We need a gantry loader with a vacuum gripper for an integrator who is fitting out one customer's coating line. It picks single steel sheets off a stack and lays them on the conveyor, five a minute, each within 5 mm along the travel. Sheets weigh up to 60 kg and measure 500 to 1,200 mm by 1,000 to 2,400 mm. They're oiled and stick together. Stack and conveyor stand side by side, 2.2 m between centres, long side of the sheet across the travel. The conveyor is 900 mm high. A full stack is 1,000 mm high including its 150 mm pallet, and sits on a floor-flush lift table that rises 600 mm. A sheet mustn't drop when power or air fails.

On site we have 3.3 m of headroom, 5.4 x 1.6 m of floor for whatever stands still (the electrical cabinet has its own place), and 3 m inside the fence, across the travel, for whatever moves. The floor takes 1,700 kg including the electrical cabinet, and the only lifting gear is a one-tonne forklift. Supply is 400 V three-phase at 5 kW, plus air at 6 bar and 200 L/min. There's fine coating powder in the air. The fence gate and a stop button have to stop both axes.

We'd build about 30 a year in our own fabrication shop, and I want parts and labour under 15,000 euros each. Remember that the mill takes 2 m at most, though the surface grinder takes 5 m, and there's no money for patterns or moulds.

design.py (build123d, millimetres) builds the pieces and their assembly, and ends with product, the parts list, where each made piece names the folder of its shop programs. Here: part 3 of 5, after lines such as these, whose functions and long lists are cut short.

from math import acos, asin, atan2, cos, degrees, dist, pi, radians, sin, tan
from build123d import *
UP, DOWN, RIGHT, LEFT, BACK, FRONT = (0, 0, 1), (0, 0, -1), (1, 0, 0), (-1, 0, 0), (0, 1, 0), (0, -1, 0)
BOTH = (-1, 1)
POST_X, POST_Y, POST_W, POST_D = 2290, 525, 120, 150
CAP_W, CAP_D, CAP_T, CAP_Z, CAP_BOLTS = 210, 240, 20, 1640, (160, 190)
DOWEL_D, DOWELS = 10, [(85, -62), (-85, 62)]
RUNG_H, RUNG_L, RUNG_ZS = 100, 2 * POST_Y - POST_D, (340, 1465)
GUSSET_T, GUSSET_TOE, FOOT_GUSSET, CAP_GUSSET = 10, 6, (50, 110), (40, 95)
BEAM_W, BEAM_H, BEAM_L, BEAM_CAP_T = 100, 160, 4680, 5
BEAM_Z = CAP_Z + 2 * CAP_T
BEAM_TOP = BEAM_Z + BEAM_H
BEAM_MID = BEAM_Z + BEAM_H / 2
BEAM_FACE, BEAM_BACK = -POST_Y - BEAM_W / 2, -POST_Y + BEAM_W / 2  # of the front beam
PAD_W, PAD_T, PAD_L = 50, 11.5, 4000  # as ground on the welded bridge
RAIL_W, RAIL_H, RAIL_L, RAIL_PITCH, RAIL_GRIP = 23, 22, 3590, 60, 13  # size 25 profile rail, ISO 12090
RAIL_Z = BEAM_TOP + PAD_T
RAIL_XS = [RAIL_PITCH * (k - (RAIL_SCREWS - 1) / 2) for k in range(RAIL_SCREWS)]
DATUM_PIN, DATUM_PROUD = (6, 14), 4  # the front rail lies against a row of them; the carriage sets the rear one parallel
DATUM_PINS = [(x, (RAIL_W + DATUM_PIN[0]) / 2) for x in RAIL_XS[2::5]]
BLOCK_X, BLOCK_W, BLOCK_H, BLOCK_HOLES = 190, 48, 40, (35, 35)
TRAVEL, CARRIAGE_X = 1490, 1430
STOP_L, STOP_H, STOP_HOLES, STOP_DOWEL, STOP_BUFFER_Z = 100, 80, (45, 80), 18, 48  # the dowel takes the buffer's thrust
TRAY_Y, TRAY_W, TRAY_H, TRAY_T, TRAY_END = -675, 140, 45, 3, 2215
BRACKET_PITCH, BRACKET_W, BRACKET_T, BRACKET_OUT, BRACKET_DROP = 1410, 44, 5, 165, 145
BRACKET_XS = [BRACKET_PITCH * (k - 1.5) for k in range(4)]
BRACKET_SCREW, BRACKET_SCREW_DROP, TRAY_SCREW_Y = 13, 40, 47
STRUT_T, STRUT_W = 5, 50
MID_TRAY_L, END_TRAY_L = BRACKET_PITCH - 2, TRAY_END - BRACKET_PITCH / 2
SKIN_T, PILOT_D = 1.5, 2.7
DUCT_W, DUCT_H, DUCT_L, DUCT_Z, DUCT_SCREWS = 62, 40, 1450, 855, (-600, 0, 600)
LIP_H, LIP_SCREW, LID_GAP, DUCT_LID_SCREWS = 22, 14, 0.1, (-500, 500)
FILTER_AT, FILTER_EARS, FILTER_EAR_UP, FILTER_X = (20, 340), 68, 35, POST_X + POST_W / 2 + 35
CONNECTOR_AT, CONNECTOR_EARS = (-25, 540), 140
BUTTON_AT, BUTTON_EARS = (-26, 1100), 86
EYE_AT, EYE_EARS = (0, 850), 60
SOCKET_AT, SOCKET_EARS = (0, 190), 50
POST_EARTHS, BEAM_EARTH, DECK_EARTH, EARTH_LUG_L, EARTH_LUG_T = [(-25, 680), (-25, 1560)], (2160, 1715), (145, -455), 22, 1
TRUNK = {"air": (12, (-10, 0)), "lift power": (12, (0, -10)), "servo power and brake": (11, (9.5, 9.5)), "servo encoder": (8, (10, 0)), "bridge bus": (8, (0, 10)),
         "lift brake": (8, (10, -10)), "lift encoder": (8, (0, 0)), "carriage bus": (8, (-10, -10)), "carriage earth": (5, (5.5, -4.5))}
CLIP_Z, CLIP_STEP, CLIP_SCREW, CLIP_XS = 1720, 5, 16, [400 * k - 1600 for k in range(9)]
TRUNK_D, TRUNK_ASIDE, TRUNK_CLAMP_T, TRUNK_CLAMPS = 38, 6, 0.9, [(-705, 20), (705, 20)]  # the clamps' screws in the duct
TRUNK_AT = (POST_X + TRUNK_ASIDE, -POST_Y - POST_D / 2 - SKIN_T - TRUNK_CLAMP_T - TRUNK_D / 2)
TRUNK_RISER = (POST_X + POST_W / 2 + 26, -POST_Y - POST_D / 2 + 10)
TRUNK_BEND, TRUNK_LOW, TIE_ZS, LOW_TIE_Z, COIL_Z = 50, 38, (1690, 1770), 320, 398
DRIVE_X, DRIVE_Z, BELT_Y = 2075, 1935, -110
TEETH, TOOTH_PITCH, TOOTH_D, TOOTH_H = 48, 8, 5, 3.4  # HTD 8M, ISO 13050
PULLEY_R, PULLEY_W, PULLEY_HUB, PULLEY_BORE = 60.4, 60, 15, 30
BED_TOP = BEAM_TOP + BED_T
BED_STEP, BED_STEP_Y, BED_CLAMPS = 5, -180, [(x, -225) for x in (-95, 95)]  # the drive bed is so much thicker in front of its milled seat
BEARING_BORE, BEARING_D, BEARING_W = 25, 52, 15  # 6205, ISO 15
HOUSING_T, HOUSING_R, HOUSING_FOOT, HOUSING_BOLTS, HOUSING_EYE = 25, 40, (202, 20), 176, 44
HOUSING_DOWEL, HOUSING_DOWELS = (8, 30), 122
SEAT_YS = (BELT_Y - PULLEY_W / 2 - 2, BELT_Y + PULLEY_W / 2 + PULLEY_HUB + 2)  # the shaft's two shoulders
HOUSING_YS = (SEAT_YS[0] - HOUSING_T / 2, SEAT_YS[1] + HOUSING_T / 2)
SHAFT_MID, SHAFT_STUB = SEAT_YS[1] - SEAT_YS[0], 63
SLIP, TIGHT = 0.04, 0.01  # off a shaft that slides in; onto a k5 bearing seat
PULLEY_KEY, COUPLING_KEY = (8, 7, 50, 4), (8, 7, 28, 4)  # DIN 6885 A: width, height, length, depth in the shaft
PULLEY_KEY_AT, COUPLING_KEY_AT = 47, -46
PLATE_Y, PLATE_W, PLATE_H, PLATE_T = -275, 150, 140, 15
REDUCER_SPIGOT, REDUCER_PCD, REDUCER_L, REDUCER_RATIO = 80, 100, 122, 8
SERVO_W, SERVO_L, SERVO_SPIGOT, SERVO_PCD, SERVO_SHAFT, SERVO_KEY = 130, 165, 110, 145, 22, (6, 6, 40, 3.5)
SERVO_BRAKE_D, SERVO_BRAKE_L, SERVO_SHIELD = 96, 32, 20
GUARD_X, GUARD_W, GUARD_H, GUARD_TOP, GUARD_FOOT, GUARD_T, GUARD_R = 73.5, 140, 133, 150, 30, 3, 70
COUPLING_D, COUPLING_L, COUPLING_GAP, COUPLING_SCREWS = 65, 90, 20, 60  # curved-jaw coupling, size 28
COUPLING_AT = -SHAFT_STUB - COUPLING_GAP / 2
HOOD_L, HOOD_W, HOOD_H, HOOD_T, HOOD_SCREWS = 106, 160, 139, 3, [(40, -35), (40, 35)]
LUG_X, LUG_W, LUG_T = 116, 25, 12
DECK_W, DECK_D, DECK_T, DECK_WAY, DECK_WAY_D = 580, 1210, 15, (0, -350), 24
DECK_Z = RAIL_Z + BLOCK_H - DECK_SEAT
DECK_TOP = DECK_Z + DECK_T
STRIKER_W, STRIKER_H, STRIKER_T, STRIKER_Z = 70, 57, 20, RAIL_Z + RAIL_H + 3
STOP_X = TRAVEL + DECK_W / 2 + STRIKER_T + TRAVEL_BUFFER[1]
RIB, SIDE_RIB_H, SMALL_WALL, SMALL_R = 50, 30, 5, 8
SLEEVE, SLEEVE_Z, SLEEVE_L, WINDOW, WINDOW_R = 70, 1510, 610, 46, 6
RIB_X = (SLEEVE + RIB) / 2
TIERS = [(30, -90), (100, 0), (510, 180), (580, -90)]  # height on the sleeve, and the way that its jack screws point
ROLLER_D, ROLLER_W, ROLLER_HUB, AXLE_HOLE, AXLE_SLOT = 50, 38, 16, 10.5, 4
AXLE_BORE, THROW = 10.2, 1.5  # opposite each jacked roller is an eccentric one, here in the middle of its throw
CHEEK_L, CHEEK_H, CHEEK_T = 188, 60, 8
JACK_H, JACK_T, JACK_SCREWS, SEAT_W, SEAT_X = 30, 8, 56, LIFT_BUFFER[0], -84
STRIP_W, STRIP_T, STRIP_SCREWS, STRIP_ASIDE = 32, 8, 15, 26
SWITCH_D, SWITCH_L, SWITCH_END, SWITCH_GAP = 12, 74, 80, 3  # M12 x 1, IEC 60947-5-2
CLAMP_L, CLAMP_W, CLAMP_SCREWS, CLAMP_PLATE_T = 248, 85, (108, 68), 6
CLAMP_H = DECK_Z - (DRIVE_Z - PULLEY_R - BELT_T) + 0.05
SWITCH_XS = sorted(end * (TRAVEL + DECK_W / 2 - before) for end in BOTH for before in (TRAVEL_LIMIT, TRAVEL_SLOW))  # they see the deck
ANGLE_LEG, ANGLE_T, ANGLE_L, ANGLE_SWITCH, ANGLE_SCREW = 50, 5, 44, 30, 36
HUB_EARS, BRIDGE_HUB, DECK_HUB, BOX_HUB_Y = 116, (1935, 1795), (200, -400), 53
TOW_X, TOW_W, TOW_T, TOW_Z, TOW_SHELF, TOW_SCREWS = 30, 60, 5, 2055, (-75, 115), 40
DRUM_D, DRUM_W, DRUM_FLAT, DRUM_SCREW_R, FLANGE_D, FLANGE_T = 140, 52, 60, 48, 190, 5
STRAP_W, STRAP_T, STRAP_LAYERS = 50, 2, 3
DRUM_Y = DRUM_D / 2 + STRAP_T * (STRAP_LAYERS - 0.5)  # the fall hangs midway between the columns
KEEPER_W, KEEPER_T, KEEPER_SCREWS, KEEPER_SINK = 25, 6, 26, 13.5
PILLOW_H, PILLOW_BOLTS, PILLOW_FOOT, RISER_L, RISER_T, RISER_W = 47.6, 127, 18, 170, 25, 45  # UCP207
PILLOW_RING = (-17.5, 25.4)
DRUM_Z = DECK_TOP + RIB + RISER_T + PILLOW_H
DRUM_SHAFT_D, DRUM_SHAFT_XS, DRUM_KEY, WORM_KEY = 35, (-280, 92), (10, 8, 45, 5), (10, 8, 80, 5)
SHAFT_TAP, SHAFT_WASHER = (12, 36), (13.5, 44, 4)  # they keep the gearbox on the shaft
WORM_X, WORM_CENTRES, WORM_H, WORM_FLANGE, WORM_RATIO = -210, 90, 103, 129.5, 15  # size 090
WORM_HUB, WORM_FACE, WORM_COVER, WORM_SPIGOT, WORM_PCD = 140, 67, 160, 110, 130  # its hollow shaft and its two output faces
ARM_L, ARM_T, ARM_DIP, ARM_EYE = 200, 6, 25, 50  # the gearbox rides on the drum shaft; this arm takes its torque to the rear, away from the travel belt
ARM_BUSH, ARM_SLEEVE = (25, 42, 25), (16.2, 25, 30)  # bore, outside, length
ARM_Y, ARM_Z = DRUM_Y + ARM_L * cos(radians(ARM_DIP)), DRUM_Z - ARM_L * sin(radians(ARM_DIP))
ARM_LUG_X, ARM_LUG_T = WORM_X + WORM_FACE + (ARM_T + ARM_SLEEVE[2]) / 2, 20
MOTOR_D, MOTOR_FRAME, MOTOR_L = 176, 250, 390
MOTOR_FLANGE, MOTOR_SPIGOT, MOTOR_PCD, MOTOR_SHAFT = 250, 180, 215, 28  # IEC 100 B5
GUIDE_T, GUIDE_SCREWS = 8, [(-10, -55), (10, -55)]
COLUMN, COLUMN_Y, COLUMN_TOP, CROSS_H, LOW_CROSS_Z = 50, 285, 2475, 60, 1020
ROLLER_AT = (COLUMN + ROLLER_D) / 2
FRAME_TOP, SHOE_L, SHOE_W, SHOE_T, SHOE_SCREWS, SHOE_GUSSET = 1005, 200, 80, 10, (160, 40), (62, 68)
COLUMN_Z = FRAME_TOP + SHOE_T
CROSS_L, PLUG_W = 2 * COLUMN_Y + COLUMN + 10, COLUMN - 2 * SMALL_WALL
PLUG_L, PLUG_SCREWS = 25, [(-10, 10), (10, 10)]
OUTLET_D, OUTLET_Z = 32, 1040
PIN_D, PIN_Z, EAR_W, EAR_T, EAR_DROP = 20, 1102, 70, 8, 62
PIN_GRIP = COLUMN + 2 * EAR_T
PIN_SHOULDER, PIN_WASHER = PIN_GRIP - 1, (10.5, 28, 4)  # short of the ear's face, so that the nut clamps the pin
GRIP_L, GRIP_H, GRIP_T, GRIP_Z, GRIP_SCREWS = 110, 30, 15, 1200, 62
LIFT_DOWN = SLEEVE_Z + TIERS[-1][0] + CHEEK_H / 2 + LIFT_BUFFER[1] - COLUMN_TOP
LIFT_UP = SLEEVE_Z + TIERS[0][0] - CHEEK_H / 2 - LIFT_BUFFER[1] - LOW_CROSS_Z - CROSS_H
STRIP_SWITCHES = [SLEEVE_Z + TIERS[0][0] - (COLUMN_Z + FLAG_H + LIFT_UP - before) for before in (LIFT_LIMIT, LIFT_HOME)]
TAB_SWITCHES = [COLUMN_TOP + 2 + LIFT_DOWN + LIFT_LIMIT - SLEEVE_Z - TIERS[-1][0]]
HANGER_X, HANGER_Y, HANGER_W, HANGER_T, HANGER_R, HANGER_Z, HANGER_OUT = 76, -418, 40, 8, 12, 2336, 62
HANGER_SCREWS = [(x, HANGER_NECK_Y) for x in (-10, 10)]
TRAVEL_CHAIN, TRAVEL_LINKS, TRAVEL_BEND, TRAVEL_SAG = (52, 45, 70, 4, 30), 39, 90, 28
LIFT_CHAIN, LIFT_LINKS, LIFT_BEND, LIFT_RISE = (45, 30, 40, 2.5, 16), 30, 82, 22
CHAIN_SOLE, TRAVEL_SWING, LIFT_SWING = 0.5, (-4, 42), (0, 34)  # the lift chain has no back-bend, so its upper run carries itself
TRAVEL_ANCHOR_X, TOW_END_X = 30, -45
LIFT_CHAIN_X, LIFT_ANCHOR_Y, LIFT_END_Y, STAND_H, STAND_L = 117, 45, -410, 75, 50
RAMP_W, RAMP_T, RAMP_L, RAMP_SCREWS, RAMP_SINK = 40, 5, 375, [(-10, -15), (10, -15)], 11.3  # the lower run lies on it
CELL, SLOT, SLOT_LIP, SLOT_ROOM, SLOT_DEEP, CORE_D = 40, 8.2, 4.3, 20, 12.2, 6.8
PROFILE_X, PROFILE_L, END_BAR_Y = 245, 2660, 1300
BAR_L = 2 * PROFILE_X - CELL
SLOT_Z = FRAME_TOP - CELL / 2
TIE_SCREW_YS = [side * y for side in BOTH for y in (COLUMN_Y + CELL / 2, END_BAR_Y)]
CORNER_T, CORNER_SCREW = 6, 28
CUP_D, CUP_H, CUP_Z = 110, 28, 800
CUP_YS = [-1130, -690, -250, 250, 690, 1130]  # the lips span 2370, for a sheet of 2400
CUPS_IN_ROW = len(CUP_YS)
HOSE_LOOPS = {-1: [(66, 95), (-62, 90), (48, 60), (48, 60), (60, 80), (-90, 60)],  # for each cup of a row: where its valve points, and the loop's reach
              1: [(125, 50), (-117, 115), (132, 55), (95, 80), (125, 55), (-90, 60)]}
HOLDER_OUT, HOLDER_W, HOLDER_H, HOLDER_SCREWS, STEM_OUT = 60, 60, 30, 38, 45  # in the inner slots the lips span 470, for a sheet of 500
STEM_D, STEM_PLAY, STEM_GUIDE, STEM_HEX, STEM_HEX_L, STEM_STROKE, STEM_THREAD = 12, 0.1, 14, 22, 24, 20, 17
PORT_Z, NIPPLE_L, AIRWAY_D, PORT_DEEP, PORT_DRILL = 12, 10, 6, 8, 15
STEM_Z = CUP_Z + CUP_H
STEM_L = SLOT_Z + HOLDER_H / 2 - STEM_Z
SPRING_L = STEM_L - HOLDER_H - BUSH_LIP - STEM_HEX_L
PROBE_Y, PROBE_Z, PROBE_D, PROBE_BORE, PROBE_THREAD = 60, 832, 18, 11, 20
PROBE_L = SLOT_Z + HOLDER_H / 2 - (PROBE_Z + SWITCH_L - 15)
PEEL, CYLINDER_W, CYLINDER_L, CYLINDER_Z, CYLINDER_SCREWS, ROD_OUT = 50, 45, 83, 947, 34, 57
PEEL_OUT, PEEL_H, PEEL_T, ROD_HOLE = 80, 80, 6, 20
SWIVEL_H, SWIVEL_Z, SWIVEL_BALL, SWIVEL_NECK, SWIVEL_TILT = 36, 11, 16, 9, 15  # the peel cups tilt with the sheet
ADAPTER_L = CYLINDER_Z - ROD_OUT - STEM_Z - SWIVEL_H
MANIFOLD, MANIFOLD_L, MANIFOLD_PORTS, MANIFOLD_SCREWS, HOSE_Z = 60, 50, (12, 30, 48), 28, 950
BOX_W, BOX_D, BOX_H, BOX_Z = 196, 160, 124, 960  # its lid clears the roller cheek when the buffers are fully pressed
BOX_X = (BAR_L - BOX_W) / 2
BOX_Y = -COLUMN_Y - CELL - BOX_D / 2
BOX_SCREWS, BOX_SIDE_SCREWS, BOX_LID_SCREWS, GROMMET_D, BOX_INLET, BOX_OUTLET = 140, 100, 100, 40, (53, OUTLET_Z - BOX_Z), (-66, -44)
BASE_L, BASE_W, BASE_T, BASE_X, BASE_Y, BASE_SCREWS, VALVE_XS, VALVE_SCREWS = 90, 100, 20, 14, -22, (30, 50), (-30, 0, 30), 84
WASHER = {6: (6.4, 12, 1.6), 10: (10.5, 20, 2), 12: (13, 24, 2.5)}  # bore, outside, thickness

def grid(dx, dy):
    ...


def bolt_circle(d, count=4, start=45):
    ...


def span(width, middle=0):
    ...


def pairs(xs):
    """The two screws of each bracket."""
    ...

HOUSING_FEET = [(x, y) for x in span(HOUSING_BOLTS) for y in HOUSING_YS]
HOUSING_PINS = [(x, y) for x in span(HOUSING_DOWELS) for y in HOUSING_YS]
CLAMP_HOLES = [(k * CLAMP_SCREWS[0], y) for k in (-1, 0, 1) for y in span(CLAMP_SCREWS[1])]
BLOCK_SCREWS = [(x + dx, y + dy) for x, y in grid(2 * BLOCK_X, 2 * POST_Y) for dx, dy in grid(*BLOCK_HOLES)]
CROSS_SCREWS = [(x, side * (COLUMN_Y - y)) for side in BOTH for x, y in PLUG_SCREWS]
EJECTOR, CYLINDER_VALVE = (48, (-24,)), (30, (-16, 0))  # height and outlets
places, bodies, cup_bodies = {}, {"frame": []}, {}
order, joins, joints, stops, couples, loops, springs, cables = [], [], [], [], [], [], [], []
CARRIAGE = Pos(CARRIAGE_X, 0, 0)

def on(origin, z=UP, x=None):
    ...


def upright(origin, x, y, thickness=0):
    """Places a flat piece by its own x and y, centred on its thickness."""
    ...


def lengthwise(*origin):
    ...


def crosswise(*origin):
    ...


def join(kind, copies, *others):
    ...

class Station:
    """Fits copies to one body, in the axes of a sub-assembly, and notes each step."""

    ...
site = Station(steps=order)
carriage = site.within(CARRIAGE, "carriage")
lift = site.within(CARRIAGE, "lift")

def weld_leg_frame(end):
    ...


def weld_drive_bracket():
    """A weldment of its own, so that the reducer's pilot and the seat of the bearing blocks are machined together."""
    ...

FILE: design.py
def build_bridge():
    jig, bed = Station(), weld_drive_bracket()
    front = jig.one("Front beam", lengthwise(0, -POST_Y, BEAM_MID))
    ends = jig.fit("End member", [crosswise(x, 0, BEAM_MID) for x in span(2 * POST_X)], BACK)
    bearers = jig.fit("Bearer", [crosswise(x, 0, BEAM_TOP - RUNG_H / 2) for x in span(2 * DRIVE_X)], BACK)
    rear = jig.one("Rear beam", lengthwise(0, POST_Y, BEAM_MID), BACK)
    join("weld", ends + bearers, front, rear)
    soles = []
    for beam, y in zip((front, rear), span(2 * POST_Y)):
        join("weld", [jig.one("Beam cap", on((end * BEAM_L / 2, y, BEAM_MID), (end, 0, 0), (0, end, 0)), (end, 0, 0)) for end in BOTH], beam)
        pair = jig.fit("Cap plate", [Pos(x, y, CAP_Z + CAP_T) for x in span(2 * POST_X)], DOWN)
        soles += [(sole, x, y) for sole, x in zip(pair, span(2 * POST_X))]
        join("weld", pair + [jig.one("Rail pad", Pos(0, y, BEAM_TOP))], beam)
    join("weld", [jig.one("Idler bed", Pos(-DRIVE_X, 0, BEAM_TOP))], bearers[0])
    join("weld", jig.fit("Tension lug", [lengthwise(LUG_X - DRIVE_X, y, BED_TOP + LUG_W / 2) for y in HOUSING_YS]), "Idler bed-1")
    jig.step(["@drive bracket"])
    join("weld", [bed], bearers[1])  # short stitches
    jig.mount("bridge")
    for sole, x, y in soles:
        join("press", site.fit("Dowel", [Pos(x + dx, y + dy, CAP_Z) for dx, dy in DOWELS], UP, 50), sole)
    corners = [(x + dx, y + dy) for _, x, y in soles for dx, dy in grid(*CAP_BOLTS)]
    site.screw("Hex bolt M16x60", [(x, y, BEAM_Z) for x, y in corners], UP)
    site.screw("Nut M16", [(x, y, CAP_Z) for x, y in corners], DOWN)
    join("press", site.fit("Datum pin", [Pos(x, y - POST_Y, RAIL_Z + DATUM_PROUD - DATUM_PIN[1]) for x, y in DATUM_PINS], UP, 50), "Rail pad-1")
    site.fit("Rail", [Pos(0, y, RAIL_Z) for y in span(2 * POST_Y)])
    site.screw("Socket screw M6x20", [(x, y, RAIL_Z + RAIL_GRIP) for y in span(2 * POST_Y) for x in RAIL_XS], UP)
    site.fit("Switch bracket", [upright((x, BEAM_BACK, RAIL_Z), BACK, DOWN) for x in SWITCH_XS], BACK, 80)
    site.screw("Button screw M6x16", [(x, BEAM_BACK + ANGLE_T, RAIL_Z - ANGLE_SCREW) for x in pairs(SWITCH_XS)], BACK)
    for x in SWITCH_XS:
        fit_switch(site, (x, BEAM_BACK + ANGLE_SWITCH, DECK_Z - SWITCH_GAP), DOWN, DECK_Z - RAIL_Z - SWITCH_GAP + ANGLE_T)
    site.fit("Cable clip", [crosswise(x, BEAM_BACK, CLIP_Z) for x in CLIP_XS], BACK, 80)
    site.screw("Socket screw M4x12", [(x, BEAM_BACK + 4, CLIP_Z + CLIP_SCREW) for x in CLIP_XS], BACK, (0, 80, 0))
    site.one("IO module", on((BRIDGE_HUB[0], BEAM_BACK, BRIDGE_HUB[1]), BACK, UP), BACK, 80)
    site.screw("Socket screw M4x12", [(x, BEAM_BACK + 4, BRIDGE_HUB[1]) for x in span(HUB_EARS, BRIDGE_HUB[0])], BACK)


def tiers(station):
    """Each tier of rollers, with x toward its jack screws: the station there, its sleeve's side, its end of the sleeve, and whether it is the outer one."""
    for side in BOTH:
        for z, turn in TIERS:
            outer = bool(turn % 180)
            way = -side * turn if outer else turn * (side < 0)  # the rear sleeve's inner jack screws point away from the gearbox
            yield station.within(Pos(0, side * COLUMN_Y, SLEEVE_Z + z) * Rot(0, 0, way)), side, 1 if z > SLEEVE_L / 2 else -1, outer


def fit_switch(station, face, way, seat):
    """A proximity switch whose lead points along way, with its locknut at seat behind its face."""
    station.one("Proximity switch", on(face, way), way, SWITCH_L)
    station.one("Switch nut", on(Vector(face) + Vector(way) * seat, way), way, SWITCH_L)


def build_carriage():
    jig = Station("carriage", CARRIAGE)
    deck = jig.one("Deck", Pos(0, 0, DECK_Z))
    sleeves = jig.fit("Sleeve", [Pos(0, y, SLEEVE_Z) for y in span(2 * COLUMN_Y)], UP, 450)
    ribs = jig.fit("Cross rib", [crosswise(x, 0, DECK_TOP + RIB / 2) for x in span(2 * RIB_X)], UP, 300)
    sides = jig.fit("Side rib", [lengthwise(0, y, DECK_TOP + SIDE_RIB_H / 2) for y in span(DECK_D - RIB)])
    strikers = [jig.one("Striker", upright((end * DECK_W / 2, y, STRIKER_Z), (0, end, 0), UP), (end, 0, 0)) for end in BOTH for y in span(2 * POST_Y)]
    lug = jig.one("Torque lug", lengthwise(ARM_LUG_X, ARM_Y, ARM_Z))
    stand = jig.one("Chain stand", crosswise(LIFT_CHAIN_X, LIFT_ANCHOR_Y, DECK_TOP + STAND_H / 2))
    join("weld", [*sleeves, *ribs, *sides, *strikers, lug, stand], deck)
    join("weld", ribs, *sleeves, *sides)
    for rib, x in zip(ribs, span(2 * RIB_X)):
        join("weld", [jig.one("Riser", on((x, DRUM_Y, DECK_TOP + RIB), UP, BACK))], rib)
    for tier, side, end, outer in tiers(jig):
        cheeks = [tier.one("Cheek", upright((0, s * (SLEEVE + CHEEK_T) / 2, 0), RIGHT, UP, CHEEK_T), (0, s, 0), 60) for s in BOTH]
        join("weld", cheeks, sleeves[side > 0])  # on gauge spacers 0.2 longer than the roller hubs; on an oversize tube the hubs are shimmed
        join("weld", cheeks, tier.one("Jack bar", lengthwise(CHEEK_L / 2 - JACK_T, 0, 0), RIGHT, 60))
        if outer:
            join("weld", cheeks, tier.one("Buffer seat", on((SEAT_X, 0, end * CHEEK_H / 2), (0, 0, -end), BACK), LEFT, 60))
    for k, (tier, side, end, outer) in enumerate(tiers(jig)):
        eccentric = "Eccentric hub", "Eccentric roller", -ROLLER_AT, [(-6, 0, -4 * end), (-100, 0, 0)]
        jacked = "Roller hub", "Guide roller", ROLLER_AT, [(10.5, 0, 0), (0, 0, 41 * (end if outer else -end)), (90, 0, 0)]
        for number, (hub, wheel, x, path) in enumerate((eccentric, jacked), 2 * k + 1):
            name, axle = f"roller {number}", crosswise(x, 0, 0)
            _, roller = tier.step([tier.copy(hub, axle), tier.copy(wheel, axle, name)], path=path)
            tier.joint(name, "hinge", "carriage", (x, 0, 0), (0, x / ROLLER_AT, 0))
            couples.append({"follows": name, "drive": "lift", "ratio": degrees(2 / ROLLER_D), "between": [roller, f"Column-{1 + (side > 0)}"], "friction": True})
        axles = (-ROLLER_AT, -THROW), (ROLLER_AT, 0)
        tier.screw("Socket screw M10x100", [(x, SLEEVE / 2 + CHEEK_T, z) for x, z in axles], BACK)
        tier.screw("Locknut M10", [(x, -SLEEVE / 2 - CHEEK_T, z) for x, z in axles], FRONT)
        tier.screw("Nut M6", [(CHEEK_L / 2, y, 0) for y in span(JACK_SCREWS)], RIGHT)
        tier.screw("Hex bolt M6x45", [(ROLLER_AT + ROLLER_HUB / 2 + 45, y, 0) for y in span(JACK_SCREWS)], RIGHT)
        if outer:
            tier.screw("Lift buffer", [(SEAT_X, 0, end * CHEEK_H / 2)], (0, 0, end))
    for x in span(2 * BLOCK_X):
        carriage.fit("Rail block", [Pos(x, y, RAIL_Z) * Rot(0, 0, 180 * (x < 0)) for y in span(2 * POST_Y)], RIGHT, RAIL_L / 2 - CARRIAGE_X - x + 60)
    jig.mount("carriage", UP, 550)
    carriage.screw("Washer M6", [(x, y, DECK_TOP) for x, y in BLOCK_SCREWS], UP)
    carriage.screw("Socket screw M6x20", [(x, y, DECK_TOP + WASHER[6][2]) for x, y in BLOCK_SCREWS], UP)
    for end in BOTH:
        for k, y in enumerate(span(2 * POST_Y), 1):
            bench = Station(axes=Pos(end * STOP_X, y, RAIL_Z) * Rot(0, 0, 180 * (end < 0)))
            join("press", [site.within(bench.axes).one("Dowel", Pos(STOP_DOWEL, 0, -PAD_T))], f"Rail pad-{k}")
            bench.one("End stop", upright((0, 0, 0), RIGHT, UP))
            pad = bench.one("Travel buffer", on((0, 0, STOP_BUFFER_Z), LEFT), LEFT, 40)
            bench.mount(f"end stop {len(places['End stop'])}")
            site.within(bench.axes).screw("Socket screw M10x90", [(x, 0, STOP_H) for x in STOP_HOLES], UP)
        stops.append({"joint": "travel", "at": end * TRAVEL - CARRIAGE_X, "between": [strikers[2 + end], pad]})


def key_place(key, shaft_d, z):
    return on((shaft_d / 2 - key[3], 0, z), RIGHT, UP)


def build_pulley_unit(name, x, shaft_piece):
    bench = Station(name, crosswise(x, SEAT_YS[0], DRIVE_Z))
    shaft, middle = bench.one(shaft_piece), BELT_Y - SEAT_YS[0]
    bench.one("Pulley key", key_place(PULLEY_KEY, PULLEY_BORE, PULLEY_KEY_AT), RIGHT, 20)
    bench.one("Pulley", Pos(0, 0, middle))
    bench.screw("Set screw M8x16", [(0, (PULLEY_BORE - SLIP) / 2 + 16, middle + (PULLEY_W + PULLEY_HUB) / 2)], BACK)
    for shoulder, out in ((0, -1), (SHAFT_MID, 1)):
        seat = on((0, 0, shoulder), (0, 0, out))
        inner, _ = bench.step([bench.copy("Bearing inner ring", seat), bench.copy("Bearing outer ring", seat, "frame")], (0, 0, out), 90)
        bench.within(body="frame").one("Bearing block", on((0, 0, shoulder + out * HOUSING_T), (0, 0, -out), (-out, 0, 0)), (0, 0, out), 90)
        join("press", [inner], shaft)
    return bench


def build_travel_drive():
    axis = site.within(crosswise(DRIVE_X, PLATE_Y, DRIVE_Z))
    axis.step([axis.copy("Reducer housing"), axis.copy("Reducer carrier", body="drive pulley"), axis.copy("Reducer sun", body="travel rotor")], DOWN, 100)
    axis.screw("Socket screw M10x30", [(x, y, PLATE_T) for x, y in bolt_circle(REDUCER_PCD)], UP)
    servo, tail = axis.within(Pos(0, 0, -REDUCER_L)), on((0, 0, -SERVO_L), DOWN, BACK)
    servo.step([servo.copy("Servo stator", Rot(0, 0, 90)), servo.copy("Servo rotor", body="travel rotor"), servo.copy("Servo brake", Pos(0, 0, SERVO_SHIELD - SERVO_L)),
                servo.copy("Servo encoder", tail), servo.copy("Encoder cap", tail)], DOWN, 100)
    servo.screw("Socket screw M8x25", [(x, y, -12) for x, y in bolt_circle(SERVO_PCD)], DOWN)
    bench = build_pulley_unit("drive pulley", DRIVE_X, "Drive shaft")
    bench.one("Coupling key", key_place(COUPLING_KEY, BEARING_BORE, COUPLING_KEY_AT), RIGHT, 20)
    bench.one("Coupling", Pos(0, 0, COUPLING_AT), DOWN, 60)
    bench.mount("drive pulley", UP, 60)
    join("press", site.fit("Block dowel", [Pos(DRIVE_X + x, y, BED_TOP + HOUSING_FOOT[1] - HOUSING_DOWEL[1]) for x, y in HOUSING_PINS]), "Drive bed-1")
    site.within(bench.axes, bench.body).screw("Set screw M8x20", [(0, (BEARING_BORE - SLIP) / 2 + 20, z) for z in span(COUPLING_SCREWS, COUPLING_AT)], BACK)
    hood = site.within(on((DRIVE_X, PLATE_Y + PLATE_T / 2 + HOOD_SCREWS[0][0], BED_TOP + BED_STEP + PLATE_H + HOOD_T), DOWN, FRONT))
    hood.one("Coupling hood", way=DOWN)
    hood.screw("Button screw M5x10", [(x, y, 0) for x, y in HOOD_SCREWS], DOWN)
    build_pulley_unit("idler pulley", -DRIVE_X, "Idler shaft").mount("idler pulley", BACK)
    for end, screw in ((1, "Socket screw M10x35"), (-1, "Socket screw M10x55")):
        blocks = site.within(Pos(end * DRIVE_X, sum(HOUSING_YS) / 2, BED_TOP + HOUSING_FOOT[1]) * Rot(0, 0, 180 * (end < 0)))
        blocks.screw(screw, [(-HOUSING_BOLTS / 2, y, 0) for y in span(SHAFT_MID + HOUSING_T)], UP)
        blocks.one("Pulley guard", on((GUARD_X, 0, 0), LEFT, BACK))
        blocks.screw(screw, [(HOUSING_BOLTS / 2, y, GUARD_T) for y in span(SHAFT_MID + HOUSING_T)], UP)
    site.screw("Washer M10", [(x - DRIVE_X, y, BEAM_TOP) for x, y in HOUSING_FEET], DOWN)
    site.screw("Locknut M10", [(x - DRIVE_X, y, BEAM_TOP - 2) for x, y in HOUSING_FEET], DOWN)
    site.screw("Nut M8", [(LUG_X + LUG_T - DRIVE_X, y, BED_TOP + LUG_W / 2) for y in HOUSING_YS], RIGHT)
    site.screw("Hex bolt M8x45", [(HOUSING_FOOT[0] / 2 + 45 - DRIVE_X, y, BED_TOP + LUG_W / 2) for y in HOUSING_YS], RIGHT)
    under = carriage.within(on((0, BELT_Y, DECK_Z), DOWN, RIGHT))
    clear = [(-700, 0, 0), (0, 0, 400)]
    under.one("Belt clamp", path=[(0, 0, 30), *clear])
    site.one("Travel belt", Pos(0, BELT_Y, DRIVE_Z), in_place="threaded")
    under.one("Clamp plate", Pos(0, 0, CLAMP_H), path=[(0, 0, 30), *clear])
    under.screw("Socket screw M8x35", [(x, y, CLAMP_H + CLAMP_PLATE_T) for x, y in CLAMP_HOLES], UP, *clear)

def build_hoist():
    axes = CARRIAGE * on((0, DRUM_Y, DRUM_Z), RIGHT, UP)
    bench = Station("drum", axes)
    bench.one("Drum shaft")
    bench.one("Drum key", key_place(DRUM_KEY, DRUM_SHAFT_D, 0), RIGHT, 20)
    bench.one("Drum")
    bench.one("Belt keeper", on((DRUM_FLAT + STRAP_T, 0, 0), RIGHT, UP), RIGHT)
    bench.screw("Countersunk screw M6x20", [(DRUM_FLAT + STRAP_T + KEEPER_T, 0, z) for z in span(KEEPER_SCREWS)], RIGHT)
    for side in BOTH:
        end = bench.within(on((0, 0, 0), (0, 0, side), (0, -side, 0)))
        end.one("Drum flange", Pos(0, 0, DRUM_W / 2), UP, 300)
        end.screw("Button screw M6x16", [(x, y, DRUM_W / 2 + FLANGE_T) for x, y in bolt_circle(2 * DRUM_SCREW_R)], UP)
        end.one("Drum spacer", Pos(0, 0, DRUM_W / 2 + FLANGE_T), UP, 300)
        end.step([end.copy("Pillow ring", Pos(0, 0, RIB_X)), end.copy("Pillow block", Pos(0, 0, RIB_X), "carriage")], UP, 300)
        end.screw("Set screw M8x6", [(0, (DRUM_SHAFT_D - SLIP) / 2 + 6, RIB_X + PILLOW_RING[1] - 5)], BACK)
    bench.one("Gearbox spacer", Pos(0, 0, WORM_X + WORM_HUB / 2), DOWN, 220)
    bench.one("Gearbox key", key_place(WORM_KEY, DRUM_SHAFT_D, WORM_X), RIGHT, 20)
    bench.mount("drum", RIGHT)
    feet = [(x, DRUM_Y + y) for x, y in grid(2 * RIB_X, PILLOW_BOLTS)]
    carriage.screw("Washer M12", [(x, y, DRUM_Z - PILLOW_H + PILLOW_FOOT) for x, y in feet], UP)
    carriage.screw("Socket screw M12x40", [(x, y, DRUM_Z - PILLOW_H + PILLOW_FOOT + 2.5) for x, y in feet], UP)
    box = Station("carriage", CARRIAGE * Pos(WORM_X, DRUM_Y, DRUM_Z))
    box.step([box.copy("Worm housing"), box.copy("Worm wheel", on((0, 0, 0), RIGHT, UP), "drum"), box.copy("Worm", Pos(0, -WORM_CENTRES, 0), "lift rotor")])
    arm = box.within(on((WORM_FACE, 0, 0), RIGHT, BACK) * Rot(0, 0, -ARM_DIP))
    arm.step([arm.copy("Torque arm"), *[arm.copy(piece, Pos(ARM_L, 0, (ARM_T - size[2]) / 2)) for piece, size in (("Torque bush", ARM_BUSH), ("Torque sleeve", ARM_SLEEVE))]])
    box.screw("Socket screw M10x20", [(WORM_FACE + ARM_T, y, z) for y, z in bolt_circle(WORM_PCD)], RIGHT)
    box.mount("gearbox", LEFT, 200)
    carriage.screw("Hex bolt M16x50", [(ARM_LUG_X - ARM_SLEEVE[2], ARM_Y, ARM_Z)], LEFT)
    face, tip = carriage.within(on((WORM_X - WORM_FACE, DRUM_Y, DRUM_Z), LEFT, UP)), WORM_HUB / 2 - WORM_FACE
    face.within(body="drum").screw("Shaft washer", [(0, 0, tip)], UP)
    face.within(body="drum").one("Hex bolt M12x30", Pos(0, 0, tip + SHAFT_WASHER[2]), UP, 40)
    face.step([face.copy("Cam switch"), face.copy("Cam spindle", body="drum")], UP, 40)
    face.screw("Socket screw M10x20", [(x, y, ARM_T) for x, y in bolt_circle(WORM_PCD)], UP)
    motor = carriage.within(Pos(WORM_X, DRUM_Y - WORM_CENTRES, DRUM_Z + WORM_FLANGE))
    motor.step([motor.copy("Lift motor"), motor.copy("Lift rotor", body="lift rotor"), motor.copy("Lift brake", Pos(0, 0, MOTOR_FRAME + 12)),
                motor.copy("Lift encoder", on((0, 0, MOTOR_L - 1.5), DOWN)), motor.copy("Fan cowl", Pos(0, 0, MOTOR_FRAME))])
    motor.screw("Socket screw M12x30", [(x, y, 14) for x, y in bolt_circle(MOTOR_PCD)], UP)


def build_column_frame():
    jig = Station("lift", CARRIAGE)
    cross = jig.one("Lower crosspiece", crosswise(0, 0, LOW_CROSS_Z + CROSS_H / 2))
    for side in BOTH:
        leg = jig.within(Pos(0, side * COLUMN_Y, 0) * Rot(0, 0, 180 * (side > 0)))
        column, shoe = leg.one("Column", Pos(0, 0, COLUMN_Z), FRONT), leg.one("Column shoe", Pos(0, 0, FRAME_TOP), DOWN)
        join("weld", [cross, shoe, leg.one("Column plug", Pos(0, 0, COLUMN_TOP - PLUG_L))], column)
        join("weld", [leg.one("Shoe gusset", upright((x * COLUMN / 2, 0, COLUMN_Z), (x, 0, 0), UP, GUSSET_T), (x, 0, 0)) for x in BOTH], column, shoe)
        join("weld", [jig.one("Belt ear", upright((side * (COLUMN + EAR_T) / 2, 0, PIN_Z), BACK, UP, EAR_T), (side, 0, 0))], cross)
    join("weld", [jig.one("Switch flag", crosswise(-STRIP_ASIDE, -COLUMN_Y - SHOE_W / 2, COLUMN_Z), FRONT)], "Column shoe-1")
    jig.one("Belt pin", lengthwise(-PIN_GRIP / 2, 0, PIN_Z), LEFT)
    jig.screw("Pin washer", [(PIN_GRIP / 2, 0, PIN_Z)], RIGHT)
    jig.screw("Locknut M10", [(PIN_GRIP / 2 + PIN_WASHER[2], 0, PIN_Z)], RIGHT)
    jig.mount("column frame", DOWN, 1000)
    lift.one("Entry grommet", Pos(0, -COLUMN_Y, COLUMN_TOP))
    jig = Station("lift", CARRIAGE * Pos(0, 0, COLUMN_TOP + CROSS_H / 2))
    top = jig.one("Top crosspiece")
    join("weld", [jig.one("Crosspiece cap", crosswise(0, CROSS_L / 2, 0), BACK)], top)
    jig.mount("top crosspiece")
    lift.screw("Socket screw M8x20", [(x, y, COLUMN_TOP + SMALL_WALL) for x, y in CROSS_SCREWS], UP, (0, 0, CROSS_H))
    join("press", [lift.one("Outlet grommet", on((0, -COLUMN_Y - COLUMN / 2, OUTLET_Z), FRONT), FRONT, 30)], "Column-1")
    join("press", [carriage.one("Deck grommet", Pos(*DECK_WAY, DECK_TOP), path=[(0, 0, 70), (0, -150, 0), (0, 0, 200)])], "Deck-1")
    lift.one("Chain hanger", on((HANGER_X + HANGER_T, HANGER_Y, HANGER_Z - HANGER_T), LEFT, BACK), RIGHT)
    lift.screw("Button screw M6x16", [(x, y, COLUMN_TOP - HANGER_T) for x, y in HANGER_SCREWS], DOWN)
    carriage.one("Belt guide", Pos(0, 0, DECK_TOP), path=[(0, 0, 2), (0, -120, 0), (0, 0, 60), (300, 0, 0)])
    carriage.one("Slack switch", Pos(0, -STRAP_T / 2, DECK_TOP + GUIDE_T), path=[(0, -30, 0), (0, 0, 50), (300, 0, 0)])
    carriage.screw("Socket screw M5x35", [(x, y, DECK_TOP + GUIDE_T + 16) for x, y in GUIDE_SCREWS], UP, (0, 0, 40), (300, 0, 0))
    drum = Pos(0, DRUM_Y, DRUM_Z)
    carriage.step([carriage.copy("Hoist belt turns", drum, "drum"), carriage.copy("Hoist belt", drum), lift.copy("Hoist belt eye", Pos(0, 0, PIN_Z))], in_place="wound")
    join("linked", ["Hoist belt eye-1"], "Belt pin-1")
    front, back = -1.5 * STRAP_T, STRAP_T / 2
    lift.one("Belt grip", on((0, front, GRIP_Z), FRONT, RIGHT), FRONT)
    lift.one("Belt grip", on((0, back, GRIP_Z), BACK, RIGHT), BACK)
    lift.screw("Socket screw M8x45", [(x, front - GRIP_T, GRIP_Z) for x in span(GRIP_SCREWS)], FRONT)
    lift.screw("Locknut M8", [(x, back + GRIP_T, GRIP_Z) for x in span(GRIP_SCREWS)], BACK)
    stops.append({"joint": "lift", "at": LIFT_UP, "between": [cross, "Lift buffer-1"]})
    stops.append({"joint": "lift", "at": LIFT_DOWN, "between": [top, "Lift buffer-2"]})


def row_face(row, y, face=1):
    """On the upper slot of a long profile, with x out of its outer face (or its inner, -1)."""
    return Pos(row * (PROFILE_X + face * CELL / 2), y, SLOT_Z) * Rot(0, 0, 180 * (row * face < 0))


def peels(k):
    return k == CUPS_IN_ROW - 1


def cup_axes(row, k):
    """Under a stem's or an adapter's hexagon, with y along its valve."""
    return Pos(row * (PROFILE_X + CELL / 2 + STEM_OUT), CUP_YS[k], STEM_Z + SWIVEL_H * peels(k)) * Rot(0, 0, HOSE_LOOPS[row][k][0] - 90)


def build_cup_frame():
    bench = Station("lift", CARRIAGE)
    corners = [(row, side * (END_BAR_Y - CELL / 2), -side) for row in BOTH for side in BOTH] + [(row, side * COLUMN_Y + row * CELL, row) for row in BOTH for side in BOTH]
    shoe_screws = [(x, side * COLUMN_Y + y) for side in BOTH for x, y in grid(*SHOE_SCREWS)]
    for row in BOTH:
        profile = bench.one("Long profile", on((row * PROFILE_X, 0, FRAME_TOP - CELL), BACK, UP), RIGHT)
        outer = [y for middle in CUP_YS + [PROBE_Y] * (row > 0) for y in span(HOLDER_SCREWS, middle)]
        inner = [*span(MANIFOLD_SCREWS), *[y + CORNER_SCREW * way for at, y, way in corners if at == row], *span(BOX_SIDE_SCREWS, BOX_Y) * (row > 0)]
        nuts = [row_face(row, y, face) * lengthwise(0, 0, 0) for face, ys in ((1, outer), (-1, inner)) for y in ys]
        bench.fit("Slot nut", nuts, BACK, PROFILE_L)
        join("press", [bench.one("Profile cap", on((row * PROFILE_X, side * PROFILE_L / 2, FRAME_TOP - CELL), (0, side, 0), UP), (0, side, 0), 30) for side in BOTH], profile)
        if row < 0:
            bench.fit("Middle profile", [lengthwise(0, y, SLOT_Z) for y in span(2 * COLUMN_Y)], RIGHT)
            bench.fit("End profile", [lengthwise(0, y, SLOT_Z) for y in span(2 * END_BAR_Y)], RIGHT)
            nuts = [on((at * (BAR_L / 2 - CORNER_SCREW), y, SLOT_Z), (0, way, 0), RIGHT) for at, y, way in corners]
            nuts += [Pos(x, y, FRAME_TOP) for x, y in shoe_screws] + [on((x, -COLUMN_Y - CELL, SLOT_Z), FRONT, RIGHT) for x in span(BOX_SCREWS, BOX_X)]
            bench.fit("Slot nut", nuts, RIGHT, BAR_L)
    for row in BOTH:
        bench.screw("Button screw M8x60", [(row * (PROFILE_X + CELL / 2), y, SLOT_Z) for y in TIE_SCREW_YS], (row, 0, 0))
    for row, y, way in corners:
        corner = bench.within(upright((row * BAR_L / 2, y, SLOT_Z), (-row, 0, 0), (0, way, 0)))
        corner.one("Corner bracket", travel=60)
        corner.screw("Button screw M8x16", [(CORNER_SCREW, CORNER_T, 0)], BACK, (CELL, CELL, 0))
        corner.screw("Button screw M8x16", [(CORNER_T, CORNER_SCREW, 0)], RIGHT, (CELL, CELL, 0))

    def fit_holder(row, y, insert):
        spot = bench.within(row_face(row, y))
        holder = spot.one("Holder", way=RIGHT)
        spot.screw("Socket screw M8x70", [(HOLDER_OUT, y, 0) for y in span(HOLDER_SCREWS)], RIGHT)
        liner = spot.one(insert, Pos(STEM_OUT, 0, -HOLDER_H / 2), DOWN, 60)
        join("press", [liner], holder)
        return liner

    for row in BOTH:
        for k, y in enumerate(CUP_YS):
            name = cup_bodies[row, k] = f"peel {1 + (row > 0)}" if peels(k) else f"stem {len(places.get('Stem', [])) + 1}"
            cup = bench.within(cup_axes(row, k), name)
            if peels(k):
                spot = bench.within(row_face(row, y))
                spot.one("Cylinder bracket", upright((0, 0, CYLINDER_Z - PEEL_T - SLOT_Z), RIGHT, UP), RIGHT)
                spot.screw("Hex bolt M8x16", [(PEEL_T, y, 0) for y in span(HOLDER_SCREWS)], RIGHT)  # a spanner reaches them behind the cylinder
                unit = bench.within(Pos(cup_axes(row, k).position) * Pos(0, 0, ADAPTER_L + ROD_OUT))
                reeds = [unit.copy("Reed switch", Pos(CYLINDER_W / 2, 0, 17 + z)) for z in (0, PEEL)]
                unit.step([unit.copy("Cylinder body"), unit.copy("Cylinder rod", body=name), *reeds])
                unit.screw("Button screw M6x16", [(x, y, -PEEL_T) for x, y in grid(CYLINDER_SCREWS, CYLINDER_SCREWS)], DOWN)
                cup.one("Cup adapter", way=DOWN)
                foot = cup.within(Pos(0, 0, -SWIVEL_H), f"swivel {1 + (row > 0)}")
                foot.step([foot.copy("Swivel ball", body=name), foot.copy("Swivel socket")], DOWN, 40)
                foot.joint(foot.body, "ball", name, (0, 0, SWIVEL_Z), UP, range=[-SWIVEL_TILT, SWIVEL_TILT], holds_by="load")
            else:
                foot, bush = cup, fit_holder(row, y, "Bush")
                spring = cup.within(body="lift").one("Stem spring", Pos(0, 0, STEM_HEX_L), DOWN)
                stem = cup.one("Stem", way=DOWN, travel=220)
                washer, = cup.screw("Washer M10", [(0, 0, STEM_L)], UP)
                cup.screw("Locknut M10", [(0, 0, STEM_L + 2)], UP)
                springs.append({"copy": spring, "from": [name, cup.point(0, 0, STEM_HEX_L)], "to": ["lift", cup.point(0, 0, STEM_HEX_L + SPRING_L)]})
                stops.extend([{"joint": name, "at": 0, "between": [washer, bush]}, {"joint": name, "at": STEM_STROKE, "between": [stem, bush]}])
            cup.joint(name, "slide", "lift", (0, 0, STEM_L - HOLDER_H), UP, range=[0, PEEL if peels(k) else STEM_STROKE])
            foot.step([foot.copy("Cup plate", Pos(0, 0, -CUP_H)), foot.copy("Cup lip", Pos(0, 0, -CUP_H))], DOWN, 40)
            cup.one("Cup valve", on((0, STEM_HEX / 2, PORT_Z), BACK, UP), BACK, 30)
        spot = bench.within(row_face(row, 0, -1) * Pos(0, 0, HOSE_Z - SLOT_Z))
        spot.one("Row manifold", way=RIGHT)
        spot.screw("Socket screw M8x70", [(MANIFOLD, y, SLOT_Z - HOSE_Z) for y in span(MANIFOLD_SCREWS)], RIGHT)
        spot.screw("Fitting", [(MANIFOLD, 0, 0)], RIGHT)
        for side in BOTH:
            spot.screw("Flow check", [(x, side * MANIFOLD_L / 2, 0) for x in MANIFOLD_PORTS], (0, side, 0))
    tube = fit_holder(1, PROBE_Y, "Probe tube")
    probe = bench.within(row_face(1, PROBE_Y) * Pos(STEM_OUT, 0, 0))
    probe.one("Sheet sensor", Pos(0, 0, PROBE_Z - SLOT_Z), DOWN, 30)
    probe.one("Switch nut", on((0, 0, HOLDER_H / 2 - PROBE_L), DOWN), DOWN, SWITCH_L)
    join("press", [probe.one("Probe grommet", Pos(0, 0, HOLDER_H / 2))], tube)
    box = bench.within(Pos(BOX_X, BOX_Y, BOX_Z))
    box.one("Valve box", way=FRONT)
    box.screw("Hex bolt M8x12", [(x, BOX_D / 2 - SKIN_T, SLOT_Z - BOX_Z) for x in span(BOX_SCREWS)], FRONT)
    box.screw("Hex bolt M8x12", [(BOX_W / 2 - SKIN_T, y, SLOT_Z - BOX_Z) for y in span(BOX_SIDE_SCREWS)], LEFT)
    box.one("Grommet", Pos(*BOX_OUTLET, 0), DOWN, 20)
    box.one("Grommet", lengthwise(-BOX_W / 2, *BOX_INLET), LEFT, 20)
    base = box.within(Pos(BASE_X, BASE_Y, SKIN_T))
    base.one("Valve base", Rot(0, 0, 180))
    base.screw("Button screw M5x10", [(x, y, -SKIN_T) for x, y in grid(*BASE_SCREWS)], DOWN)
    base.one("Inlet elbow", on((BASE_L / 2, 0, BASE_T / 2), RIGHT, UP), path=[(8, 0, 0), (0, 0, 150)])
    valve = base.one("Cylinder valve", Pos(VALVE_XS[0], 0, BASE_T))
    join("press", base.fit("Branch fitting", [Pos(VALVE_XS[0], y, BASE_T + CYLINDER_VALVE[0] + 10) for y in CYLINDER_VALVE[1]]), valve)
    base.fit("Ejector", [Pos(x, 0, BASE_T) for x in VALVE_XS[1:]])
    base.screw("Socket screw M4x16", [(x, y, BASE_T + 6) for x in VALVE_XS for y in span(VALVE_SCREWS)], UP)
    box.one("IO module", on((0, BOX_HUB_Y, SKIN_T), UP, FRONT))
    box.screw("Socket screw M4x12", [(x, BOX_HUB_Y, SKIN_T + 4) for x in span(HUB_EARS)], UP)
    box.screw("Locknut M4", [(x, BOX_HUB_Y, 0) for x in span(HUB_EARS)], DOWN)
    box.one("Box lid", on((0, 0, BOX_H + 2 * SKIN_T), DOWN, BACK))
    for side in BOTH:
        box.screw("Tapping screw", [(side * (BOX_W / 2 + LID_GAP + SKIN_T), y, BOX_H + 2 * SKIN_T - LIP_SCREW) for y in span(BOX_LID_SCREWS)], (side, 0, 0))
    bench.mount("cup frame", DOWN, 200)
    lift.screw("Socket screw M8x20", [(x, y, COLUMN_Z) for x, y in shoe_screws], UP, (0, 0, 40))


EARTHS = [*[((POST_X + x, POST_D / 2 - POST_Y, z), way) for (x, z), way in zip(POST_EARTHS, (DOWN, UP))], ((BEAM_EARTH[0], BEAM_BACK, BEAM_EARTH[1]), DOWN)]


def build_services():
    for k, x in enumerate(BRACKET_XS, 1):
        jig = Station(axes=Pos(x, BEAM_FACE, BEAM_TOP))
        bracket = jig.one("Tray bracket", on((0, 0, 0), DOWN, LEFT))
        join("weld", [jig.one("Bracket strut", upright((0, -BRACKET_T, -BRACKET_T), FRONT, DOWN, STRUT_T), RIGHT)], bracket)
        jig.mount(f"tray bracket {k}", FRONT)
    site.screw("Button screw M6x16", [(x, BEAM_FACE - BRACKET_T, BEAM_TOP - BRACKET_SCREW_DROP) for x in pairs(BRACKET_XS)], FRONT)
    site.one("Middle tray", Pos(0, TRAY_Y, BEAM_TOP))
    site.fit("End tray", [Pos(end * (TRAY_END - END_TRAY_L / 2), TRAY_Y, BEAM_TOP) * Rot(0, 0, 180 * (end < 0)) for end in BOTH], FRONT, 200)
    site.screw("Button screw M5x10", [(x, y, BEAM_TOP + TRAY_T) for x in pairs(BRACKET_XS) for y in span(2 * TRAY_SCREW_Y, TRAY_Y)], UP)
    carriage.one("IO module", on((*DECK_HUB, DECK_TOP), UP, FRONT))
    carriage.screw("Socket screw M4x12", [(x, DECK_HUB[1], DECK_TOP + 4) for x in span(HUB_EARS, DECK_HUB[0])], UP)
    for tier, side, end, outer in tiers(carriage):
        if outer and side == end:
            piece, switches, aside, target = ("Switch tab", TAB_SWITCHES, 0, CROSS_L / 2 + BEAM_CAP_T - COLUMN_Y) if end > 0 else ("Switch strip", STRIP_SWITCHES, -STRIP_ASIDE, SHOE_W / 2)
            tier.one(piece, on((CHEEK_L / 2, 0, 0), RIGHT, (0, end, 0)), RIGHT, 50)
            tier.screw("Button screw M5x16", [(CHEEK_L / 2 + STRIP_T, y, 0) for y in span(STRIP_SCREWS)], RIGHT)
            for z in switches:
                fit_switch(tier, (target + SWITCH_GAP, aside, end * z), RIGHT, CHEEK_L / 2 + STRIP_T - target - SWITCH_GAP)
    carriage.one("Tow arm", on((0, -DECK_D / 2, TOW_Z), DOWN, RIGHT), FRONT)
    carriage.screw("Button screw M5x10", [(x, -DECK_D / 2 - TOW_T, DECK_TOP + SIDE_RIB_H / 2) for x in span(TOW_SCREWS, TOW_X)], FRONT)
    ramp = carriage.within(Pos(LIFT_CHAIN_X, LIFT_ANCHOR_Y, DECK_TOP + STAND_H))
    ramp.one("Chain ramp", way=RIGHT)
    ramp.screw("Countersunk screw M5x12", [(x, y, RAMP_T) for x, y in RAMP_SCREWS], UP)
    duct = site.within(on((POST_X, -POST_Y - POST_D / 2, DUCT_Z), FRONT, UP))
    duct.one("Duct")
    duct.screw("Button screw M6x10", [(x, 0, SKIN_T) for x in DUCT_SCREWS], UP)
    duct.fit("Harness clamp", [Pos(x, y, SKIN_T) for x, y in TRUNK_CLAMPS])
    duct.screw("Button screw M6x10", [(x, y, SKIN_T + 2 * TRUNK_CLAMP_T) for x, y in TRUNK_CLAMPS], UP)
    duct.one("Duct lid", on((0, 0, DUCT_H + 2 * SKIN_T), DOWN, RIGHT))
    for side in BOTH:
        duct.screw("Tapping screw", [(x, side * (DUCT_W / 2 + LID_GAP + SKIN_T), DUCT_H + 2 * SKIN_T - LIP_SCREW) for x in DUCT_LID_SCREWS], (0, side, 0))
    site.one("Filter regulator", Pos(FILTER_X, FILTER_AT[0] - POST_Y, FILTER_AT[1]), RIGHT)
    site.screw("Button screw M6x10", [(POST_X + POST_W / 2 + 4, y - POST_Y, FILTER_AT[1] + FILTER_EAR_UP) for y in span(FILTER_EARS, FILTER_AT[0])], RIGHT)
    for piece, (x, z), spacing in (("Base connector", CONNECTOR_AT, CONNECTOR_EARS), ("Stop button", BUTTON_AT, BUTTON_EARS)):
        case = site.within(crosswise(POST_X + x, POST_D / 2 - POST_Y, z))
        case.one(piece)
        case.screw("Button screw M6x10", [(0, y, 4) for y in span(spacing)], UP)
    for (x, y, z), way in EARTHS:
        site.one("Earth lug", on((x, y, z), BACK, way), BACK, 60)  # on a face that is masked from the paint
        site.screw("Button screw M6x10", [(x, y + EARTH_LUG_T, z)], BACK, (0, 100, 0), (0, 0, -200) if z > BEAM_Z else (200, 0, 0))
    carriage.one("Earth lug", on((*DECK_EARTH, DECK_TOP), UP, FRONT))
    carriage.screw("Button screw M6x10", [(*DECK_EARTH, DECK_TOP + EARTH_LUG_T)], UP)
    for end in BOTH:
        for piece, (x, z), spacing in (("Stack sensor", EYE_AT, EYE_EARS), ("Sensor socket", SOCKET_AT, SOCKET_EARS)):
            case = site.within(sensor_post(end) * on((x, -POST_D / 2, z), FRONT, RIGHT))
            case.one(piece)
            case.screw("Socket screw M4x12", [(0, y, 4) for y in span(spacing)], UP)


def sensor_post(end):
    return Pos(end * POST_X, POST_Y, 0) * Rot(0, 0, 180 * (end > 0))


class DragChain:
    """A chain that rolls in its own plane: x runs from the first pin toward the bend, z up."""

    def __init__(self, name, sizes, count, station, track, moving, swing):
        self.name, self.sizes, self.count, self.station, self.track, self.moving = name, sizes, count, station, track, moving
        self.swing, self.links = swing, [f"{name.lower()} link {k + 1}" for k in range(count)]

    def pins(self, stroke):
        """The pins lie a pitch apart on the track, whose lower run is as long as the links allow."""
        pitch, short, long = self.sizes[0], 0, self.count * self.sizes[0]
        for _ in range(40):
            lower = (short + long) / 2
            track, pins = self.track(lower, stroke), [(0, 0)]
            for a, b in zip(track, track[1:] + [(track[-1][0] - self.count * pitch, track[-1][1])]):
                while dist(b, pins[-1]) >= pitch and len(pins) <= self.count:
                    (x, z), length = pins[-1], dist(a, b)
                    ux, uz = (b[0] - a[0]) / length, (b[1] - a[1]) / length
                    along, off = (x - a[0]) * ux + (z - a[1]) * uz, (x - a[0]) * uz - (z - a[1]) * ux
                    along += (pitch ** 2 - off ** 2) ** 0.5
                    pins.append((a[0] + ux * along, a[1] + uz * along))
            overshoots = pins[-1][0] < track[-1][0] and abs(pins[-1][1] - track[-1][1]) < 0.001
            short, long = (lower, long) if overshoots else (short, lower)
        return pins

    def headings(self, stroke):
        pins = self.pins(stroke)
        return [(degrees(atan2(b[1] - a[1], b[0] - a[0])) + 90) % 360 - 90 for a, b in zip(pins, pins[1:])]

    def bends(self, stroke):
        headings = self.headings(stroke)
        return [b - a for a, b in zip([0] + headings, headings)]

    def fit(self, anchor_screw):
        (pitch, height, _, _, screws), pins, station = self.sizes, self.pins(0), self.station
        floor = height / 2 + CHAIN_SOLE - 4
        anchor = station.within(Pos(-pitch, 0, 0))
        anchor.one(f"{self.name} chain anchor")
        anchor.screw(anchor_screw, [(pitch / 2, y, -floor) for y in span(screws)], UP)
        self.seats, parent = [anchor], station.body
        for name, (x, z), heading, bend in zip(self.links, pins, self.headings(0), self.bends(0)):
            link = station.within(Pos(x, 0, z) * Rot(0, -heading, 0), name)
            link.one(f"{self.name} link", in_place="opened")  # each fork springs over the pins before it
            swing = (bend, bend + self.swing[1]) if parent == station.body else self.swing  # the first link pivots in the anchor, and lies on its seat
            link.joint(name, "hinge", parent, (0, 0, 0), FRONT, range=[round(end - bend, 1) for end in swing], limp=True)
            self.seats.append(link)
            parent = name
        end = station.within(Pos(pins[-1][0], 0, pins[-1][1]) * Rot(0, 180, 0), self.moving)
        end.one(f"{self.name} chain end", in_place="opened")
        end.screw("Button screw M5x10", [(pitch / 2, y, floor) for y in span(screws)], DOWN)
        self.seats.append(end)
        loops.append({"between": [parent, self.moving], "at": end.point(0, 0, 0), "axis": end.way(FRONT)})

    def lane(self, across, high):
        """A cable's points through all links."""
        return [[seat.body, seat.point(self.sizes[0] / 2, across, high), seat.way(RIGHT)] for seat in self.seats]

    def roll(self, start, end, stride, speed):
        count, rest, steps = max(round(abs(end - start) / stride), 1), self.bends(0), []
        strokes = [start + (end - start) * k / count for k in range(count + 1)]
        for before, stroke in zip(strokes, strokes[1:]):
            bends = self.bends(stroke)
            bent = [k for k, pair in enumerate(zip(self.bends(before), bends)) if min(pair) > 15 and k]
            move = {name: round(bend - was, 2) for k, (name, bend, was) in enumerate(zip(self.links, bends, rest)) if k not in (bent[0], bent[-1])}
            steps.append({"move": {self.name.lower(): round(stroke, 2), **move}, "seconds": round(abs(stroke - before) / speed, 3), "steady": True})
        return steps


def arc(centre, radius, start, end):
    """Points of a bend, from one heading to another."""
    return [(centre[0] + radius * sin(a), centre[1] - radius * cos(a)) for a in (start + (end - start) * k / 36 for k in range(37))]


TRAVEL_PIN = (TRAVEL_ANCHOR_X - TRAVEL_CHAIN[0] / 2, TRAY_Y, BEAM_TOP + TRAY_T + TRAVEL_CHAIN[1] / 2 + CHAIN_SOLE)
LIFT_PIN = (LIFT_CHAIN_X, LIFT_ANCHOR_Y + LIFT_CHAIN[0] / 2, DECK_TOP + STAND_H + RAMP_T + LIFT_CHAIN[1] / 2 + CHAIN_SOLE)


def travel_track(lower, stroke):
    x, z = TRAVEL_ANCHOR_X - (CARRIAGE_X + stroke + TOW_END_X), TOW_Z - BEAM_TOP - TRAY_T
    lower, top = max(lower, x + 1), 2 * TRAVEL_BEND
    sag = TRAVEL_SAG * ((lower - x) / TRAVEL) ** 2
    upper = [(lower + (x - lower) * u, top + (z - top) * u * u * (3 - 2 * u) - sag * sin(pi * u) ** 2) for u in (k / 40 for k in range(1, 41))]
    return [(0, 0), *arc((lower, TRAVEL_BEND), TRAVEL_BEND, 0, pi), *upper]


def lift_track(lower, stroke):
    end, rise = (LIFT_END_Y - LIFT_ANCHOR_Y, HANGER_Z + stroke - DECK_TOP - STAND_H - RAMP_T), radians(LIFT_RISE)
    centre = (lower * cos(rise) - LIFT_BEND * sin(rise), lower * sin(rise) + LIFT_BEND * cos(rise))
    leaves = atan2(end[1] - centre[1], end[0] - centre[0]) % (2 * pi) + pi / 2 - acos(LIFT_BEND / dist(end, centre))
    return [(0, 0), *arc(centre, LIFT_BEND, rise, leaves), end]


travel_chain = DragChain("Travel", TRAVEL_CHAIN, TRAVEL_LINKS, site.within(Pos(*TRAVEL_PIN) * Rot(0, 0, 180)), travel_track, "carriage", TRAVEL_SWING)
lift_chain = DragChain("Lift", LIFT_CHAIN, LIFT_LINKS, carriage.within(Pos(*LIFT_PIN) * Rot(0, 0, 90)), lift_track, "lift", LIFT_SWING)


def build_machine():
    site.joint("travel", "slide", "frame", (CARRIAGE_X, 0, RAIL_Z), RIGHT, "carriage", range=[-TRAVEL - CARRIAGE_X, TRAVEL - CARRIAGE_X])
    carriage.joint("lift", "slide", "carriage", (0, 0, DECK_Z), UP, range=[LIFT_DOWN, LIFT_UP])
    for name, x, y in (("drive pulley", DRIVE_X, BELT_Y), ("idler pulley", -DRIVE_X, BELT_Y), ("travel rotor", DRIVE_X, PLATE_Y - REDUCER_L)):
        site.joint(name, "hinge", "frame", (x, y, DRIVE_Z), FRONT)
    carriage.joint("drum", "hinge", "carriage", (0, DRUM_Y, DRUM_Z), LEFT)
    carriage.joint("lift rotor", "hinge", "carriage", (WORM_X, DRUM_Y - WORM_CENTRES, DRUM_Z + WORM_FLANGE), UP)
    couples.extend([
        {"follows": "drive pulley", "drive": "travel", "ratio": 360 / (TEETH * TOOTH_PITCH), "between": ["Pulley-1", "Belt clamp-1"], "belt": "Travel belt-1"},
        {"follows": "idler pulley", "drive": "drive pulley", "between": ["Pulley-2", "Pulley-1"], "belt": "Travel belt-1"},
        {"follows": "travel rotor", "drive": "drive pulley", "ratio": REDUCER_RATIO, "between": ["Reducer sun-1", "Reducer carrier-1"], "unit": True},
        {"follows": "drum", "drive": "lift", "ratio": degrees(1 / DRUM_Y), "between": ["Drum-1", "Belt pin-1"], "drum": "Drum-1"},
        {"follows": "lift rotor", "drive": "drum", "ratio": WORM_RATIO, "between": ["Worm-1", "Worm wheel-1"], "unit": True}])
    for end in BOTH:
        weld_leg_frame(end)
    build_bridge()
    build_carriage()
    build_hoist()
    build_column_frame()
    build_travel_drive()
    build_cup_frame()
    build_services()
    travel_chain.fit("Button screw M5x12")
    site.screw("Nut M5", [(TRAVEL_ANCHOR_X, y, BEAM_TOP) for y in span(TRAVEL_CHAIN[4], TRAY_Y)], DOWN)
    lift_chain.fit("Button screw M5x16")


# ---------------------------------------------------------------- cables and hoses

GREEN_YELLOW = "#7fa32c plastic"


def run(station, corners, radius, offset=(0, 0, 0)):
    """A cable's points along rounded corners; offset: its place in a bundle, on the first leg."""
    points, offset, through = [Vector(corner) for corner in corners], Vector(offset), []
    legs = [b - a for a, b in zip(points, points[1:])]
    ways = [leg.normalized() for leg in legs]
    turns = [0, *[tan(radians(a.get_angle(b)) / 2) for a, b in zip(ways, ways[1:])], 0]
    room = [radius, *[leg.length / (near + far + 1e-6) for leg, near, far in zip(legs, turns, turns[1:])], radius]
    backs = [turn * min(radius, before, after) for turn, before, after in zip(turns, room, room[1:])]
    for a, b, way, after, near, far in zip(points, points[1:], ways, ways[1:] + ways[-1:], backs, backs[1:]):
        for point in (a + way * near, b - way * far):
            at = station.point(*(point + offset))
            if not through or dist(at, through[-1][1]) > 0.5:
                through.append([station.body, at, station.way(way)])
        mitre = (way + after).normalized()
        offset -= mitre * 2 * offset.dot(mitre)
    return through


def backward(through):
    return [[body, at, [-v for v in way]] for body, at, way in reversed(through)]


def lay(name, d, *runs, finish="black rubber"):
    cables.append({"name": name, "d": d, "finish": finish, "through": [point for through in runs for point in through]})


def lead(name, d, station, *corners):
    lay(name, d, run(station, corners, 3.2 * d))


def tie(station, corners, radius):
    lay("cable tie", 3, run(station, corners, radius), finish="white plastic")


def coil(outline, turns, start, rise):
    """Spare length, wound round a post."""
    return [(x, y, start + rise * k / len(outline)) for k, (x, y) in enumerate(outline * turns)]


def trunk(name):
    """From the base connector, or the regulator, over the foot, up the duct and into the tray."""
    place, (x, y) = (*TRUNK[name][1], 0), TRUNK_AT
    (side, back), gland = TRUNK_RISER, (POST_X + CONNECTOR_AT[0] + 49, POST_D / 2 - POST_Y + 28, CONNECTOR_AT[1] - 35)
    loop = [(x, y, 300), (x, y, 135), (x + 45, y - 30, TRUNK_LOW), (side + 22, back + 5, TRUNK_LOW), (side, back, 190)]
    if name == "air":
        outlet = (FILTER_X, FILTER_AT[0] - POST_Y - 26, FILTER_AT[1])
        low = run(site, [*loop, (side, back, 205)], TRUNK_BEND, place) + run(site, [(FILTER_X, outlet[1] - 38, 295), (FILTER_X, outlet[1] - 38, outlet[2]), outlet], 37)
    else:
        low = run(site, [*loop, (side, back, 435), (side, *gland[1:]), gland], TRUNK_BEND, place)
    return backward(low) + run(site, [(x, y, 1400), (x, y, 1600), (x, TRAY_Y, 1635), (x, TRAY_Y, 1800), (TRAY_END + 20, TRAY_Y, BEAM_TOP + 24), (TRAY_END - 10, TRAY_Y, BEAM_TOP + 24)], TRUNK_BEND, place)
